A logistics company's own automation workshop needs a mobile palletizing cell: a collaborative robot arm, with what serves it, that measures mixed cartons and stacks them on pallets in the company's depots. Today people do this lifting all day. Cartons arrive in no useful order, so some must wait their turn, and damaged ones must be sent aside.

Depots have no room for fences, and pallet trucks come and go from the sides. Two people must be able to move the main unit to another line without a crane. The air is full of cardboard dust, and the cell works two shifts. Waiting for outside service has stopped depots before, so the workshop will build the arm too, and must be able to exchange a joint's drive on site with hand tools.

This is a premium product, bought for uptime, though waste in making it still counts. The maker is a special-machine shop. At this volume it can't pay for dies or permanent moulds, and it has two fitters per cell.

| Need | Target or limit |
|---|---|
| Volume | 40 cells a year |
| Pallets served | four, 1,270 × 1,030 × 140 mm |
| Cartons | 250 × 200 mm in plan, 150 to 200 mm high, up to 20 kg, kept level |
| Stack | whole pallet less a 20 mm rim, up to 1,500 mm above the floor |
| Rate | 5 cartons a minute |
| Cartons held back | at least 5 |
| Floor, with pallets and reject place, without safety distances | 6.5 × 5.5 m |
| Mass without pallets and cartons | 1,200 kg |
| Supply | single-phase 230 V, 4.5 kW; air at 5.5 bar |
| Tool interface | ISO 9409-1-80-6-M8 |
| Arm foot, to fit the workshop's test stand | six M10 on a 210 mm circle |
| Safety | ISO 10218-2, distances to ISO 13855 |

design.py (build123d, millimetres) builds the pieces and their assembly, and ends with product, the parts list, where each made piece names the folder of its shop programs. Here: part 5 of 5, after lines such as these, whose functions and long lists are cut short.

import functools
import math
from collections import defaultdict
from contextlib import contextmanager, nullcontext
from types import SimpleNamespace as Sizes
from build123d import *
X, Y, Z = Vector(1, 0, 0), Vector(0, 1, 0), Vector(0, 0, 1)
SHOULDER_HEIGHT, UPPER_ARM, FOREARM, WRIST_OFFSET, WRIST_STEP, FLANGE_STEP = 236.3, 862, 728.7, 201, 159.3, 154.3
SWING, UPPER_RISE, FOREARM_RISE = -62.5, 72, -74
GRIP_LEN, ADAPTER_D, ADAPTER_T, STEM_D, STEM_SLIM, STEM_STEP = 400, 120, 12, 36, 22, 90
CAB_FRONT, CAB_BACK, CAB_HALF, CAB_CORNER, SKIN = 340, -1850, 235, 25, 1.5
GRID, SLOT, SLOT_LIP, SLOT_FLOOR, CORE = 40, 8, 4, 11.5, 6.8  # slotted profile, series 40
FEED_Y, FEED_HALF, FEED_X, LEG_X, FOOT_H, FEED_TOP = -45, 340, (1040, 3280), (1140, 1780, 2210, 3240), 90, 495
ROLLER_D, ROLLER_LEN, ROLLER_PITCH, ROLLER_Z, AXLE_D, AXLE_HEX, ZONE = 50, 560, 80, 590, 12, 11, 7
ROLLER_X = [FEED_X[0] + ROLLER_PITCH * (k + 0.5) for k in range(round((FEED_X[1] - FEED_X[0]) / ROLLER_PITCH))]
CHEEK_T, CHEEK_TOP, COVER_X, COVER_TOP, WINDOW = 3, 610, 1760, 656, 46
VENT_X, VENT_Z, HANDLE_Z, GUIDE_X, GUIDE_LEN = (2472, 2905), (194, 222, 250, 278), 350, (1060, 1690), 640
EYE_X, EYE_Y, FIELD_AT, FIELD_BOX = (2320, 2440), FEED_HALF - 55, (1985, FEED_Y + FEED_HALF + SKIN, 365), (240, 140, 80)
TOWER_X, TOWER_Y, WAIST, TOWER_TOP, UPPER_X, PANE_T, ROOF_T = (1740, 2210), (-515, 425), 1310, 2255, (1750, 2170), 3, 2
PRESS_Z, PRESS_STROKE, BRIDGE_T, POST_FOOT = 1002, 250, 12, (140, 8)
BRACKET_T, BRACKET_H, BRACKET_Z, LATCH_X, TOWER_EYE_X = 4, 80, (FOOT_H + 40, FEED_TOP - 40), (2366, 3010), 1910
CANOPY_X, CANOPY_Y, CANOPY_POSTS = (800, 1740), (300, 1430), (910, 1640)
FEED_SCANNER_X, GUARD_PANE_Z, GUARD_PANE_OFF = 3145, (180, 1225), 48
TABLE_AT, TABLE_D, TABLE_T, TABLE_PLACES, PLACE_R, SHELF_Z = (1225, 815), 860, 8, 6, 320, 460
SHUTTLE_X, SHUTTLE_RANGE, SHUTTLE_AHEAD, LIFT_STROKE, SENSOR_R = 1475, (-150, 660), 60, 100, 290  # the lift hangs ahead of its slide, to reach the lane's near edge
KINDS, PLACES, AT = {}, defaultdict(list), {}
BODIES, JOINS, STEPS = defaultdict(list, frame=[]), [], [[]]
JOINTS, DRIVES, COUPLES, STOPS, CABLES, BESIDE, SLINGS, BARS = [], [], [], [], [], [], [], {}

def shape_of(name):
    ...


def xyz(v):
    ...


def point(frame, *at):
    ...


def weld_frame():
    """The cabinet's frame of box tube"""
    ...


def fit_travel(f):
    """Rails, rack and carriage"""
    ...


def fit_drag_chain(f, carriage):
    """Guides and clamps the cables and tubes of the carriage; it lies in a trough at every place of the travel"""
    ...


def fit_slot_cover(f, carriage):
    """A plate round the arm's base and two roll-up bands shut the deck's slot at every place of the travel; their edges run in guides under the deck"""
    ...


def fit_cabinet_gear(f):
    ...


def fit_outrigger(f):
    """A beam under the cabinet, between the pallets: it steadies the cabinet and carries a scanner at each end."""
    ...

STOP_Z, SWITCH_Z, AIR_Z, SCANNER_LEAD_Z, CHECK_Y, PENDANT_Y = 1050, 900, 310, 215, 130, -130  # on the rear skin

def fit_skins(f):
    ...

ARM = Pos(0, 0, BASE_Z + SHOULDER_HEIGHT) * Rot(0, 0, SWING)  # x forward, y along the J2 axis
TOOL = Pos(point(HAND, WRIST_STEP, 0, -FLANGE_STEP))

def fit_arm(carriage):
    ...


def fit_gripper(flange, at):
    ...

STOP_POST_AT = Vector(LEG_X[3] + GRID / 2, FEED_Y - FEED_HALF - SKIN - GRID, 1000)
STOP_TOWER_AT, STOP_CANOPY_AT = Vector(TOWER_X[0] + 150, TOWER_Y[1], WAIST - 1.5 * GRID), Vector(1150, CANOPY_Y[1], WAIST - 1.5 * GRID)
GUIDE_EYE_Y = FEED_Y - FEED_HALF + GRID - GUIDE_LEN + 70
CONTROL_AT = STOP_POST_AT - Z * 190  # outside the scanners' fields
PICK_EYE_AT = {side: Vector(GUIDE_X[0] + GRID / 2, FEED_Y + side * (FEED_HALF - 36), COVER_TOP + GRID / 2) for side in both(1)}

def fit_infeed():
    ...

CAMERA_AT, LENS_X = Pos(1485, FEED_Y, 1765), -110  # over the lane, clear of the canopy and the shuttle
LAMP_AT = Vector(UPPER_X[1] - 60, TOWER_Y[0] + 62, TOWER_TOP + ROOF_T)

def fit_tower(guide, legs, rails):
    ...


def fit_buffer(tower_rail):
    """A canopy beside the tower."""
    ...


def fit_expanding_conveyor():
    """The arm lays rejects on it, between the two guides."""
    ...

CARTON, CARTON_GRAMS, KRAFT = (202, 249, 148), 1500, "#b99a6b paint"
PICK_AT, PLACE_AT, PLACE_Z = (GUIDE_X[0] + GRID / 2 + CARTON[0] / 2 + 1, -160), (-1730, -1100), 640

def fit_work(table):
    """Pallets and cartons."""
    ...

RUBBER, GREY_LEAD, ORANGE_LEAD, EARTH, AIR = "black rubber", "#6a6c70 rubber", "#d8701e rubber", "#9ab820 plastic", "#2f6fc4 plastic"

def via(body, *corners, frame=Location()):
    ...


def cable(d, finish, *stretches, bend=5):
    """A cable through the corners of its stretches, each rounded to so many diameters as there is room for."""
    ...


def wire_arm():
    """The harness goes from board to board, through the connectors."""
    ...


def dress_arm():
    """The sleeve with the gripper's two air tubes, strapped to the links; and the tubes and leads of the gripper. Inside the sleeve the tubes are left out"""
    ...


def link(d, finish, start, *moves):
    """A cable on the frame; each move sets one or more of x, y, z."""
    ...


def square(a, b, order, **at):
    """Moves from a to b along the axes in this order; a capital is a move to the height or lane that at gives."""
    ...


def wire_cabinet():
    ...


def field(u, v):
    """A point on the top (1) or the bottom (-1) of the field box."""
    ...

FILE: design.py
def wire_line():
    run = lambda d, finish, a, b, order, **at: cable(*link(d, finish, *square(a, b, order, **at)))
    inside, mid = FEED_Y + FEED_HALF - 15, Vector(sum(TOWER_X) / 2, sum(TOWER_Y) / 2, WAIST + BRIDGE_T)
    for k, x in enumerate(ROLLER_X[ZONE // 2::ZONE]):
        if TOWER_X[0] < x < TOWER_X[1]:  # in a conduit, out of the near window, up the tower's post and across under its waist
            cable(*link(14, RUBBER, (x, FEED_Y - ROLLER_LEN / 2 - 14, ROLLER_Z), dict(y=-372), dict(x=x + 130, z=530), dict(x=2160), dict(y=-445), dict(z=1200), *square(0, field(0.9, 1), "yZxz", z=600)[1:]))
        else:
            run(5, RUBBER, (x, FEED_Y + ROLLER_LEN / 2 + 14, ROLLER_Z), field(-0.1 + 0.08 * k, 1), "YZxyz", y=inside, z=515 + 6 * k)
    for k, (x, off, high, window) in enumerate((*((x, 9, 11, x) for x in EYE_X), (TOWER_EYE_X, 12, 55, COVER_X))):
        y, z = FEED_Y - FEED_HALF, ROLLER_Z - 10 - 4 * k
        cable(*link(3, RUBBER, (x, FEED_Y - EYE_Y - off, COVER_TOP + high), dict(y=y + 10), dict(x=min(ROLLER_X, key=lambda r: abs(r - window - 1)) - 10, z=z), dict(y=y + 44), dict(x=FEED_X[0] - 30), dict(y=FEED_Y + FEED_HALF - 44),
                    *square(0, field(-0.25 + 0.07 * k, 1), "xyz")[1:]))
    run(3, RUBBER, (GUIDE_X[1] + 9, GUIDE_EYE_Y, COVER_TOP - 11), field(-0.3, -1), "XYZyxz", x=GUIDE_X[1] + 30, y=FEED_Y - FEED_HALF - 15, z=50)
    cable(*link(3, RUBBER, PICK_EYE_AT[1] + Vector(11, 10, -9), dict(z=545), *square(0, field(-0.35, 1), "xyz")[1:]))
    run(5, "yellow plastic", STOP_POST_AT + Vector(35, -30, 0), field(0.6, -1), "XZyxz", x=STOP_POST_AT.X + 75, z=50)
    run(6, GREY_LEAD, CONTROL_AT + Vector(35, -15, 0), field(0.45, -1), "XZyxz", x=STOP_POST_AT.X + 60, z=42)
    for side, u, z in ((-1, 0.75, 58), (1, 0.9, 66)):
        run(5, RUBBER, (FEED_SCANNER_X, FEED_Y + side * (FEED_HALF + SKIN), SCANNER_LEAD_Z), field(u, -1), "YZyxz", y=FEED_Y + side * (FEED_HALF - 60), z=z)
    run(5, "yellow plastic", STOP_TOWER_AT + Vector(35, 30, 0), field(0.2, 1), "xZyz", z=600)
    run(5, "yellow plastic", STOP_CANOPY_AT + Vector(0, 30, -35), field(-0.82, 1), "Zxyz", z=1130)
    for d, finish, u in ((5, RUBBER, 0.45), (6, AIR, 0.55)):
        run(d, finish, field(u, 1), mid + Vector(0, 35, 30), "zy")
    cable(*link(7, RUBBER, LAMP_AT, dict(z=2200), dict(x=1870, y=-440), dict(x=1830, z=2050), dict(x=1890, z=1820), dict(x=field(0.75, 1).X, z=1690), dict(z=1420), *square(0, field(0.75, 1), "yz")[1:]), bend=20)
    run(6, RUBBER, point(CAMERA_AT, -74, 0, 45), field(-0.45, 1), "Zxyz", z=CAMERA_AT.position.Z + 75)
    run(4, RUBBER, point(AT["Place sensor-1"], 0, 0, -25), Vector(FIELD_AT) + Vector(-30, FIELD_BOX[2], -40), "ZYxzy", z=GUARD_PANE_Z[0] - 30, y=520)
    run(9, RUBBER, (TABLE_AT[0], TABLE_AT[1] + 260, SHELF_Z + 72), Vector(FIELD_AT) + Y * FIELD_BOX[2], "YZxzy", y=TABLE_AT[1] + 340, z=GUARD_PANE_Z[0] - 30)
    run(8, RUBBER, (SHUTTLE_X + 130, CANOPY_Y[1] - 110, WAIST - 112), field(-0.9, 1), "XYxyz", x=CANOPY_POSTS[1] + GRID + GUARD_PANE_OFF / 2, y=270)
    x = SHUTTLE_X + 100  # slack loops, which pass inside the canopy's post
    for d, finish, u, z in ((5, RUBBER, -0.75, 1120), (6, AIR, -0.6, 1090), (6, AIR, -0.52, 1060)):
        cable(d, finish, link(d, finish, field(u, 1), dict(z=z), dict(y=270), dict(x=x))[2], via("shuttle", (x, 110, z - 170), (x, FEED_Y, z), (SHUTTLE_X + 65, FEED_Y, z)))
    for d, finish, z in ((4, AIR, 1040), (3, RUBBER, 1030)):
        cable(d, finish, via("shuttle", (SHUTTLE_X + 65, FEED_Y, z), (x - 10, FEED_Y, z), (x - 10, FEED_Y + 110, z - 40)),
              via("lift", (x - 10, FEED_Y + 110, z - 100), (x - 10, FEED_Y, z - 140), (SHUTTLE_X + 55, FEED_Y, z - 140)), bend=8)


def reach(x, y, z, travel=0, turn=0):
    """The joint values that bring the cups to a point, the gripper hanging plumb and turned so far."""
    away, up = math.hypot(x - travel, y), z + GRIP_LEN + FLANGE_STEP - ARM.position.Z
    swing = math.degrees(math.atan2(y, x - travel) + math.asin(WRIST_OFFSET / away)) - SWING
    out = math.sqrt(away ** 2 - WRIST_OFFSET ** 2) - WRIST_STEP
    span, slope = math.hypot(out, up), math.degrees(math.atan2(up, out))
    corner = lambda a, b: math.degrees(math.acos((a ** 2 + span ** 2 - b ** 2) / (2 * a * span)))
    upper, fore = slope + corner(UPPER_ARM, FOREARM) - UPPER_RISE, slope - corner(FOREARM, UPPER_ARM) - FOREARM_RISE
    values = {"travel": travel, "base": swing, "shoulder": upper, "elbow": fore - upper, "wrist 1": fore, "wrist 3": turn - swing}
    return {name: round(value, 1) for name, value in values.items()}


cabinet = weld_frame()
carriage_plate = fit_travel(cabinet)
fit_drag_chain(cabinet, carriage_plate)
fit_slot_cover(cabinet, carriage_plate)
fit_cabinet_gear(cabinet)
fit_outrigger(cabinet)
fit_skins(cabinet)
fit_gripper(*fit_arm(carriage_plate))
buffer_table = fit_buffer(fit_tower(*fit_infeed()))
fit_expanding_conveyor()
wire_arm()
dress_arm()
wire_cabinet()
wire_line()
fit_work(buffer_table)


def copies(name):
    return [at * shape_of(name) for at in PLACES[name]]


def described(name):
    """A piece's entry in the product, with its tapped holes."""
    threads = [{"male": False, "d": h.tap, "pitch": h.pitch, "from": xyz(h.at), "to": xyz(h.at + h.along * h.tap_depth)} for h in shape_of(name).features.holes if h.tap]
    return {**KINDS[name][1], **({"threads": threads} if threads else {})}


if __name__ == "__main__":
    assembly = Compound(children=[
        *copies("Sill"),  # Sill
        *copies("Cross tube"),  # Cross tube
        *copies("Foot plate"),  # Foot plate
        *copies("Floor plate"),  # Floor plate
        *copies("Post"),  # Post
        *copies("Top beam"),  # Top beam
        *copies("Chain tie"),  # Chain tie
        *copies("Welded earth stud"),  # Welded earth stud
        *copies("Rail seat"),  # Rail seat
        *copies("Rack seat"),  # Rack seat
        *copies("Rail"),  # Rail
        *copies("Cap screw M6x25"),  # Cap screw M6x25
        *copies("Rail block"),  # Rail block
        *copies("Rack"),  # Rack
        *copies("Carriage"),  # Carriage
        *copies("Arm socket"),  # Arm socket
        *copies("Sleeve elbow"),  # Sleeve elbow
        *copies("Air elbow"),  # Air elbow
        *copies("Washer M6"),  # Washer M6
        *copies("Cap screw M6x30"),  # Cap screw M6x30
        *copies("Motor hanger"),  # Motor hanger
        *copies("Travel motor"),  # Travel motor
        *copies("Travel motor shaft"),  # Travel motor shaft
        *copies("Pinion"),  # Pinion
        *copies("Shaft washer"),  # Shaft washer
        *copies("Button screw M6x16"),  # Button screw M6x16
        *copies("Pinion guard"),  # Pinion guard
        *copies("Pillar"),  # Pillar
        *copies("Washer M8"),  # Washer M8
        *copies("Cap screw M8x30"),  # Cap screw M8x30
        *copies("Countersunk screw M8x40"),  # Countersunk screw M8x40
        *copies("Stop plate"),  # Stop plate
        *copies("Buffer"),  # Buffer
        *copies("Rivet nut M8"),  # Rivet nut M8
        *copies("Limit switch"),  # Limit switch
        *copies("Chain bracket"),  # Chain bracket
        *copies("Cap screw M6x16"),  # Cap screw M6x16
        *copies("Chain tray"),  # Chain tray
        *copies("Drag chain"),  # Drag chain
        *copies("Chain end"),  # Chain end
        *copies("Button screw M5x8"),  # Button screw M5x8
        *copies("Button screw M4x8"),  # Button screw M4x8
        *copies("Cap screw M5x10"),  # Cap screw M5x10
        *copies("Cover spacer"),  # Cover spacer
        *copies("Cover cassette"),  # Cover cassette
        *copies("Cap screw M4x12"),  # Cap screw M4x12
        *copies("Rear band"),  # Rear band
        *copies("Front band"),  # Front band
        *copies("Carriage cover"),  # Carriage cover
        *copies("Button screw M4x35"),  # Button screw M4x35
        *copies("Levelling caster"),  # Levelling caster
        *copies("Ballast"),  # Ballast
        *copies("Rivet nut M10"),  # Rivet nut M10
        *copies("Cap screw M10x100"),  # Cap screw M10x100
        *copies("Gland"),  # Gland
        *copies("Arm controller"),  # Arm controller
        *copies("Rivet nut M6"),  # Rivet nut M6
        *copies("Gear panel"),  # Gear panel
        *copies("Breaker unit"),  # Breaker unit
        *copies("Rivet nut M4"),  # Rivet nut M4
        *copies("Power supply"),  # Power supply
        *copies("Axis drive"),  # Axis drive
        *copies("Safety controller"),  # Safety controller
        *copies("Vision computer"),  # Vision computer
        *copies("Air unit"),  # Air unit
        *copies("Earth stud"),  # Earth stud
        *copies("Outrigger"),  # Outrigger
        *copies("Outrigger foot"),  # Outrigger foot
        *copies("Short beam"),  # Short beam
        *copies("Cap screw M8x16"),  # Cap screw M8x16
        *copies("Scanner stand"),  # Scanner stand
        *copies("Scanner"),  # Scanner
        *copies("Scanner window"),  # Scanner window
        *copies("Front skin"),  # Front skin
        *copies("Cap screw M6x12"),  # Cap screw M6x12
        *copies("Braking resistor"),  # Braking resistor
        *copies("Rear skin"),  # Rear skin
        *copies("Side skin"),  # Side skin
        *copies("Hood tab"),  # Hood tab
        *copies("Hatch"),  # Hatch
        *copies("Mains inlet"),  # Mains inlet
        *copies("Cap screw M4x8"),  # Cap screw M4x8
        *copies("Line socket"),  # Line socket
        *copies("Port cover"),  # Port cover
        *copies("Leakage breaker"),  # Leakage breaker
        *copies("Stop button"),  # Stop button
        *copies("Check button"),  # Check button
        *copies("Pendant socket"),  # Pendant socket
        *copies("Main switch"),  # Main switch
        *copies("Air inlet"),  # Air inlet
        *copies("Seam trim"),  # Seam trim
        *copies("Hood front"),  # Hood front
        *copies("Hood front far"),  # Hood front far
        *copies("Hood cap"),  # Hood cap
        *copies("Hood joiner"),  # Hood joiner
        *copies("Hand pocket"),  # Hand pocket
        *copies("Hood rear"),  # Hood rear
        *copies("Handle backing"),  # Handle backing
        *copies("Push handle"),  # Push handle
        *copies("Cap screw M8x25"),  # Cap screw M8x25
        *copies("Hood side"),  # Hood side
        *copies("Cover guide"),  # Cover guide
        *copies("Button screw M4x12"),  # Button screw M4x12
        *copies("Pendant"),  # Pendant
        *copies("Pendant magnet"),  # Pendant magnet
        *copies("Dowel 8x20"),  # Dowel 8x20
        *copies("Arm base"),  # Arm base
        *copies("Cap screw M10x30"),  # Cap screw M10x30
        *copies("Shoulder housing"),  # Shoulder housing
        *copies("Large motor carrier"),  # Large motor carrier
        *copies("Large shaft seal"),  # Large shaft seal
        *copies("Large stator"),  # Large stator
        *copies("Large rotor shaft"),  # Large rotor shaft
        *copies("Large rotor"),  # Large rotor
        *copies("Large ball bearing outer"),  # Large ball bearing outer
        *copies("Large ball bearing inner"),  # Large ball bearing inner
        *copies("Large wave washer"),  # Large wave washer
        *copies("Large end plate"),  # Large end plate
        *copies("Large lead grommet"),  # Large lead grommet
        *copies("Large brake"),  # Large brake
        *copies("Large brake disc"),  # Large brake disc
        *copies("Cap screw M4x20"),  # Cap screw M4x20
        *copies("Large wave generator"),  # Large wave generator
        *copies("Large tube seal"),  # Large tube seal
        *copies("Large circular spline"),  # Large circular spline
        *copies("Large flexspline"),  # Large flexspline
        *copies("Large torque ring"),  # Large torque ring
        *copies("Large strain gauges"),  # Large strain gauges
        *copies("Cap screw M8x90"),  # Cap screw M8x90
        *copies("Large lead sleeve"),  # Large lead sleeve
        *copies("Large rotor code ring"),  # Large rotor code ring
        *copies("Large outer race"),  # Large outer race
        *copies("Large inner race"),  # Large inner race
        *copies("Large central tube"),  # Large central tube
        *copies("Cap screw M10x20"),  # Cap screw M10x20
        *copies("Large encoder reader"),  # Large encoder reader
        *copies("Large tube bush"),  # Large tube bush
        *copies("Large output code ring"),  # Large output code ring
        *copies("Large heat pad"),  # Large heat pad
        *copies("Arm drive board"),  # Arm drive board
        *copies("Cap screw M3x20"),  # Cap screw M3x20
        *copies("Dowel 6x16"),  # Dowel 6x16
        *copies("Large output flange"),  # Large output flange
        *copies("Cap screw M8x20"),  # Cap screw M8x20
        *copies("Large gap filler"),  # Large gap filler
        *copies("Arm harness socket"),  # Arm harness socket
        *copies("Arm harness plug"),  # Arm harness plug
        *copies("Arm harness grip"),  # Arm harness grip
        *copies("Countersunk screw M5x16"),  # Countersunk screw M5x16
        *copies("Large gap ring"),  # Large gap ring
        *copies("Upper tube"),  # Upper tube
        *copies("Medium end ring"),  # Medium end ring
        *copies("Dowel 4x8"),  # Dowel 4x8
        *copies("Dowel 5x14"),  # Dowel 5x14
        *copies("Elbow housing"),  # Elbow housing
        *copies("Medium motor carrier"),  # Medium motor carrier
        *copies("Medium shaft seal"),  # Medium shaft seal
        *copies("Medium stator"),  # Medium stator
        *copies("Medium rotor shaft"),  # Medium rotor shaft
        *copies("Medium rotor"),  # Medium rotor
        *copies("Medium ball bearing outer"),  # Medium ball bearing outer
        *copies("Medium ball bearing inner"),  # Medium ball bearing inner
        *copies("Medium wave washer"),  # Medium wave washer
        *copies("Medium end plate"),  # Medium end plate
        *copies("Medium lead grommet"),  # Medium lead grommet
        *copies("Medium brake"),  # Medium brake
        *copies("Medium brake disc"),  # Medium brake disc
        *copies("Cap screw M3x16"),  # Cap screw M3x16

        *copies("Medium wave generator"),  # Medium wave generator
        *copies("Medium tube seal"),  # Medium tube seal
        *copies("Medium circular spline"),  # Medium circular spline
        *copies("Medium flexspline"),  # Medium flexspline
        *copies("Medium torque ring"),  # Medium torque ring
        *copies("Medium strain gauges"),  # Medium strain gauges
        *copies("Cap screw M6x75"),  # Cap screw M6x75
        *copies("Medium lead sleeve"),  # Medium lead sleeve
        *copies("Medium rotor code ring"),  # Medium rotor code ring
        *copies("Medium outer race"),  # Medium outer race
        *copies("Medium inner race"),  # Medium inner race
        *copies("Medium central tube"),  # Medium central tube
        *copies("Medium encoder reader"),  # Medium encoder reader
        *copies("Medium tube bush"),  # Medium tube bush
        *copies("Medium output code ring"),  # Medium output code ring
        *copies("Medium heat pad"),  # Medium heat pad
        *copies("Cap screw M5x25"),  # Cap screw M5x25
        *copies("Medium output flange"),  # Medium output flange
        *copies("Medium gap filler"),  # Medium gap filler
        *copies("Medium gap ring"),  # Medium gap ring
        *copies("Forearm housing"),  # Forearm housing
        *copies("Wrist fuse"),  # Wrist fuse
        *copies("Forearm tube"),  # Forearm tube
        *copies("Small end ring"),  # Small end ring
        *copies("Dowel 3x6"),  # Dowel 3x6
        *copies("Dowel 3x10"),  # Dowel 3x10
        *copies("Wrist harness socket"),  # Wrist harness socket
        *copies("Wrist harness plug"),  # Wrist harness plug
        *copies("Wrist housing"),  # Wrist housing
        *copies("Small motor carrier"),  # Small motor carrier
        *copies("Small shaft seal"),  # Small shaft seal
        *copies("Small stator"),  # Small stator
        *copies("Small rotor shaft"),  # Small rotor shaft
        *copies("Small rotor"),  # Small rotor
        *copies("Small ball bearing outer"),  # Small ball bearing outer
        *copies("Small ball bearing inner"),  # Small ball bearing inner
        *copies("Small wave washer"),  # Small wave washer
        *copies("Small end plate"),  # Small end plate
        *copies("Small lead grommet"),  # Small lead grommet
        *copies("Small brake"),  # Small brake
        *copies("Small brake disc"),  # Small brake disc
        *copies("Cap screw M2.5x12"),  # Cap screw M2.5x12
        *copies("Small wave generator"),  # Small wave generator
        *copies("Small tube seal"),  # Small tube seal
        *copies("Small circular spline"),  # Small circular spline
        *copies("Small flexspline"),  # Small flexspline
        *copies("Small torque ring"),  # Small torque ring
        *copies("Small strain gauges"),  # Small strain gauges
        *copies("Cap screw M3x55"),  # Cap screw M3x55
        *copies("Small lead sleeve"),  # Small lead sleeve
        *copies("Small rotor code ring"),  # Small rotor code ring
        *copies("Small outer race"),  # Small outer race
        *copies("Small inner race"),  # Small inner race
        *copies("Small central tube"),  # Small central tube
        *copies("Small encoder reader"),  # Small encoder reader
        *copies("Small tube bush"),  # Small tube bush
        *copies("Small output code ring"),  # Small output code ring
        *copies("Small heat pad"),  # Small heat pad
        *copies("Wrist drive board"),  # Wrist drive board
        *copies("Cap screw M2.5x20"),  # Cap screw M2.5x20
        *copies("Small output flange"),  # Small output flange
        *copies("Small gap filler"),  # Small gap filler
        *copies("Wrist harness grip"),  # Wrist harness grip
        *copies("Countersunk screw M3x12"),  # Countersunk screw M3x12
        *copies("Small gap ring"),  # Small gap ring
        *copies("Tool flange"),  # Tool flange
        *copies("Tool board"),  # Tool board
        *copies("Tool socket"),  # Tool socket
        *copies("Large lid cord"),  # Large lid cord
        *copies("Large lid"),  # Large lid
        *copies("Sealing screw M3x10"),  # Sealing screw M3x10
        *copies("Medium lid cord"),  # Medium lid cord
        *copies("Medium lid"),  # Medium lid
        *copies("Small lid cord"),  # Small lid cord
        *copies("Small lid"),  # Small lid
        *copies("Upper strap"),  # Upper strap
        *copies("Forearm strap"),  # Forearm strap
        *copies("Gripper adapter"),  # Gripper adapter
        *copies("Gripper stem"),  # Gripper stem
        *copies("Valve block"),  # Valve block
        *copies("Manifold"),  # Manifold
        *copies("Port seal"),  # Port seal
        *copies("Ejector"),  # Ejector
        *copies("Gripper hood"),  # Gripper hood
        *copies("Grommet"),  # Grommet
        *copies("Button screw M3x8"),  # Button screw M3x8
        *copies("Gripper side"),  # Gripper side
        *copies("Stem strap"),  # Stem strap
        *copies("Sealing screw M10x30"),  # Sealing screw M10x30
        *copies("Gasket"),  # Gasket
        *copies("Cup plate"),  # Cup plate
        *copies("Button screw M4x16"),  # Button screw M4x16
        *copies("Suction cup"),  # Suction cup
        *copies("Infeed leg"),  # Infeed leg
        *copies("Infeed tie"),  # Infeed tie
        *copies("Levelling foot"),  # Levelling foot
        *copies("Cap screw M8x50"),  # Cap screw M8x50
        *copies("Infeed rail"),  # Infeed rail
        *copies("Cheek"),  # Cheek
        *copies("Roller axle"),  # Roller axle
        *copies("Roller"),  # Roller
        *copies("Motor roller axle"),  # Motor roller axle
        *copies("Motor roller"),  # Motor roller
        *copies("Round belt"),  # Round belt
        *copies("Cheek cover"),  # Cheek cover
        *copies("Slot nut M5"),  # Slot nut M5
        *copies("Button screw M5x12"),  # Button screw M5x12
        *copies("Pick skirt"),  # Pick skirt
        *copies("Tower skirt"),  # Tower skirt
        *copies("Vented skirt"),  # Vented skirt
        *copies("Pull handle"),  # Pull handle
        *copies("Skirt latch"),  # Skirt latch
        *copies("Photo eye"),  # Photo eye
        *copies("Reflector"),  # Reflector
        *copies("Tower eye"),  # Tower eye
        *copies("Side bar"),  # Side bar
        *copies("Stop post"),  # Stop post
        *copies("Slot nut M6"),  # Slot nut M6
        *copies("Cap screw M6x40"),  # Cap screw M6x40
        *copies("Slot nut M4"),  # Slot nut M4
        *copies("Control box"),  # Control box
        *copies("Field box"),  # Field box
        *copies("Guide post"),  # Guide post
        *copies("End stop"),  # End stop
        *copies("Pick eye"),  # Pick eye
        *copies("Guide"),  # Guide
        *copies("Stop comb"),  # Stop comb
        *copies("Button screw M5x20"),  # Button screw M5x20
        *copies("Tower post"),  # Tower post
        *copies("Tower foot rail"),  # Tower foot rail
        *copies("Tower bracket"),  # Tower bracket
        *copies("Button screw M6x12"),  # Button screw M6x12
        *copies("Spacer"),  # Spacer
        *copies("Cap screw M6x65"),  # Cap screw M6x65
        *copies("Tower left rail"),  # Tower left rail
        *copies("Tower right rail"),  # Tower right rail
        *copies("Tower waist rail"),  # Tower waist rail
        *copies("End cap"),  # End cap
        *copies("Button screw M8x12"),  # Button screw M8x12
        *copies("Press bridge"),  # Press bridge
        *copies("Press cylinder"),  # Press cylinder
        *copies("Press cylinder rods"),  # Press cylinder rods
        *copies("Cap screw M6x20"),  # Cap screw M6x20
        *copies("Press plate"),  # Press plate
        *copies("Press pad"),  # Press pad
        *copies("Upper post"),  # Upper post
        *copies("Post foot"),  # Post foot
        *copies("Countersunk screw M8x30"),  # Countersunk screw M8x30
        *copies("Head rail"),  # Head rail
        *copies("Roof rail"),  # Roof rail
        *copies("Camera rail"),  # Camera rail
        *copies("Camera arm"),  # Camera arm
        *copies("Camera"),  # Camera
        *copies("Tower roof"),  # Tower roof
        *copies("Lamp foot"),  # Lamp foot
        *copies("Green light"),  # Green light
        *copies("Amber light"),  # Amber light
        *copies("Red light"),  # Red light
        *copies("End pane"),  # End pane
        *copies("Side pane"),  # Side pane
        *copies("Upper side pane"),  # Upper side pane
        *copies("Low pane"),  # Low pane
        *copies("Canopy post"),  # Canopy post
        *copies("Shelf rail"),  # Shelf rail
        *copies("Pane spacer"),  # Pane spacer
        *copies("Canopy pane"),  # Canopy pane
        *copies("Button screw M6x60"),  # Button screw M6x60
        *copies("Buffer shelf"),  # Buffer shelf
        *copies("Rotary table"),  # Rotary table
        *copies("Rotary table output"),  # Rotary table output
        *copies("Place sensor"),  # Place sensor
        *copies("Turntable"),  # Turntable
        *copies("Canopy rail"),  # Canopy rail
        *copies("Canopy tie"),  # Canopy tie
        *copies("Button screw M8x60"),  # Button screw M8x60
        *copies("Shuttle axis"),  # Shuttle axis
        *copies("Shuttle slide"),  # Shuttle slide
        *copies("Lift cylinder"),  # Lift cylinder
        *copies("Lift cylinder rods"),  # Lift cylinder rods
        *copies("Shuttle pad"),  # Shuttle pad
        *copies("Cap screw M6x90"),  # Cap screw M6x90
        *copies("Canopy roof"),  # Canopy roof
        *copies("Scissor frame"),  # Scissor frame
        *copies("Blue roller"),  # Blue roller
        *copies("Caster wheel"),  # Caster wheel
        *copies("Leg cap"),  # Leg cap
        *copies("Leg knob"),  # Leg knob
        *copies("Mains plug"),  # Mains plug
        *copies("Pallet"),  # Pallet
        *copies("Near load"),  # Near load
        *copies("Far load"),  # Far load
        *copies("Left load"),  # Left load
        *copies("Carton"),  # Carton
    ])

    tool_x, tool_y, _ = TOOL.position
    lid = ROLLER_Z + ROLLER_D / 2 + CARTON[2] + 0.5  # just over a carton on the rollers
    rollers = lambda turn: {d["joint"]: -turn for d in DRIVES if d["joint"].startswith("roller")}
    product = {
        "name": "Mobile collaborative palletizing cell",
        "yearly": 40,
        "pieces": {name: described(name) for name in PLACES},
        "bodies": dict(BODIES),
        "joins": JOINS,
        "joints": JOINTS,  # the arm's ranges are its own; in the cell the controller keeps it off the cabinet and within the sleeve's slack
        "stops": STOPS,
        "couples": COUPLES,
        "drives": DRIVES,
        "tools": [{"on": "Tool flange-1", "at": xyz(TOOL.position), "payload_kg": 20}],
        # Rails: 230 V 20 A from the mains plug, through the leakage breaker, the main switch and the breaker unit, to the 24 V supply and the arm controller, and over two contactors to the axis drive.
        #   48 V, held to 48 A by the arm controller's current limit, from there to the arm socket, and on through the joints' connectors in 6 mm2; behind the 25 A fuse in the forearm in 2.5 mm2.
        #   The arm boards bear 46 A and the wrist boards 11 A, their motors' peaks; each steps down to its own 12 V and 3.3 V.
        #   24 V 40 A from the power supply, in three fused branches: 8 A for the vision computer (5 A); 6 A for safety controller, four scanners, contactors, dump valve and pendant (2.6 A);
        #   25 A for the line (drives 13.3 A; two scanners, camera, valves and lamps 3 A).
        # Earth: studs on both end skins, the frame and the gear panel. Outside the cabinet only the cord carries mains.
        # Each arm joint: motor on its board's three-phase bridge (three wires), its thermistor on an analogue input, brake on two low-side switches in series (two wires), encoder on two SPI ports,
        #   torque sensor on its bridge amplifier. The boards and the tool board talk over the harness's RS-485 pair.
        #   Two channels: the servo controller reads the rotor's angle and the monitor, on a regulator of its own, the output's; both read the torque and the bus, and compare.
        #   Either alone takes the torque off (by the pulses, or by the gate drivers' 12 V) and lets the brake fall.
        # Valves and vacuum switch of the gripper: outputs and an input of the tool board, through the tool socket.
        # Travel motor with brake and encoder: axis drive, orange and grey cables of the drag chain. Braking resistor: axis drive.
        # Motor rollers, rotary table, shuttle, cylinder valves, sensors, camera and lamp: 24 V and modules of the field box, through the line cable.
        # The six scanners (those of the infeed through the field box) make a safeguard stop: arm, travel axis, press and buffer brake under power, and stand watched.
        #   The controller keeps the arm behind x 1500. For a stop in 0.3 s the fields reach 1610 beyond its room (ISO 13855), along the infeed to x 3110; the loader stands beyond.
        #   It speeds up and brakes a 20 kg carton at 4.7 m/s2 at most, and moves it at 0.9 m/s at most, so that the cups hold it; a carton counts as 20 kg until the torque rings have weighed it.
        # Every stop and every power-on is latched: a free field starts nothing. The operator looks over the pallet places and presses the check button on the cabinet, walks out,
        #   and within 20 s presses reset on the control box, with all fields free and all stop buttons pulled; only its start button then moves the cell.
        #   With the key on teach, the pendant's enabling switch allows 250 mm/s. Check button and pendant: safety controller; control box: field box.
        # The four stop buttons (those of the line through the field box), the pendant's, and the limit switches make an emergency stop: after braking, the safety controller has the arm controller
        #   cut its 48 V, and drops the contactors, the field box's outputs and the dump valve. Brakes and rod locks then hold every axis; the controllers stay on.
        # Air: 5.5 bar from the air inlet. The tubes of the gripper and of the shuttle's pad leave ahead of the dump valve, so that a stop drops no carton.
        "cables": CABLES,
        "slings": SLINGS,
        "beside": BESIDE,
        "order": STEPS[0],
        "show": [
            {"move": {**reach(tool_x + 20, tool_y + 70, 1480), "press": PRESS_Z - 32 - lid}, "seconds": 0.7},
            {"move": {**reach(*PICK_AT, 1100), "press": 0, "lift": LIFT_STROKE - 6, **rollers(360)}, "seconds": 1.4},
            {"move": {**reach(tool_x, -800, 1500), "wrist 2": 15, "lift": 0, "buffer": 60, **rollers(720)}, "seconds": 1.3},
            {"move": {**reach(*PLACE_AT, 1500, -1500, 90), "wrist 2": 0, "shuttle": SHUTTLE_RANGE[1]}, "seconds": 2},
            {"move": {**reach(*PLACE_AT, PLACE_Z, -1500, 90), "lift": LIFT_STROKE - 6}, "seconds": 1.2},
        ],
        "spec": {"grams": 922000, "volts": 230, "watts": 4500, "mates": [["Tool flange-1", "PCD 80"], ["Arm base-1", "PCD 210"]]},
    }
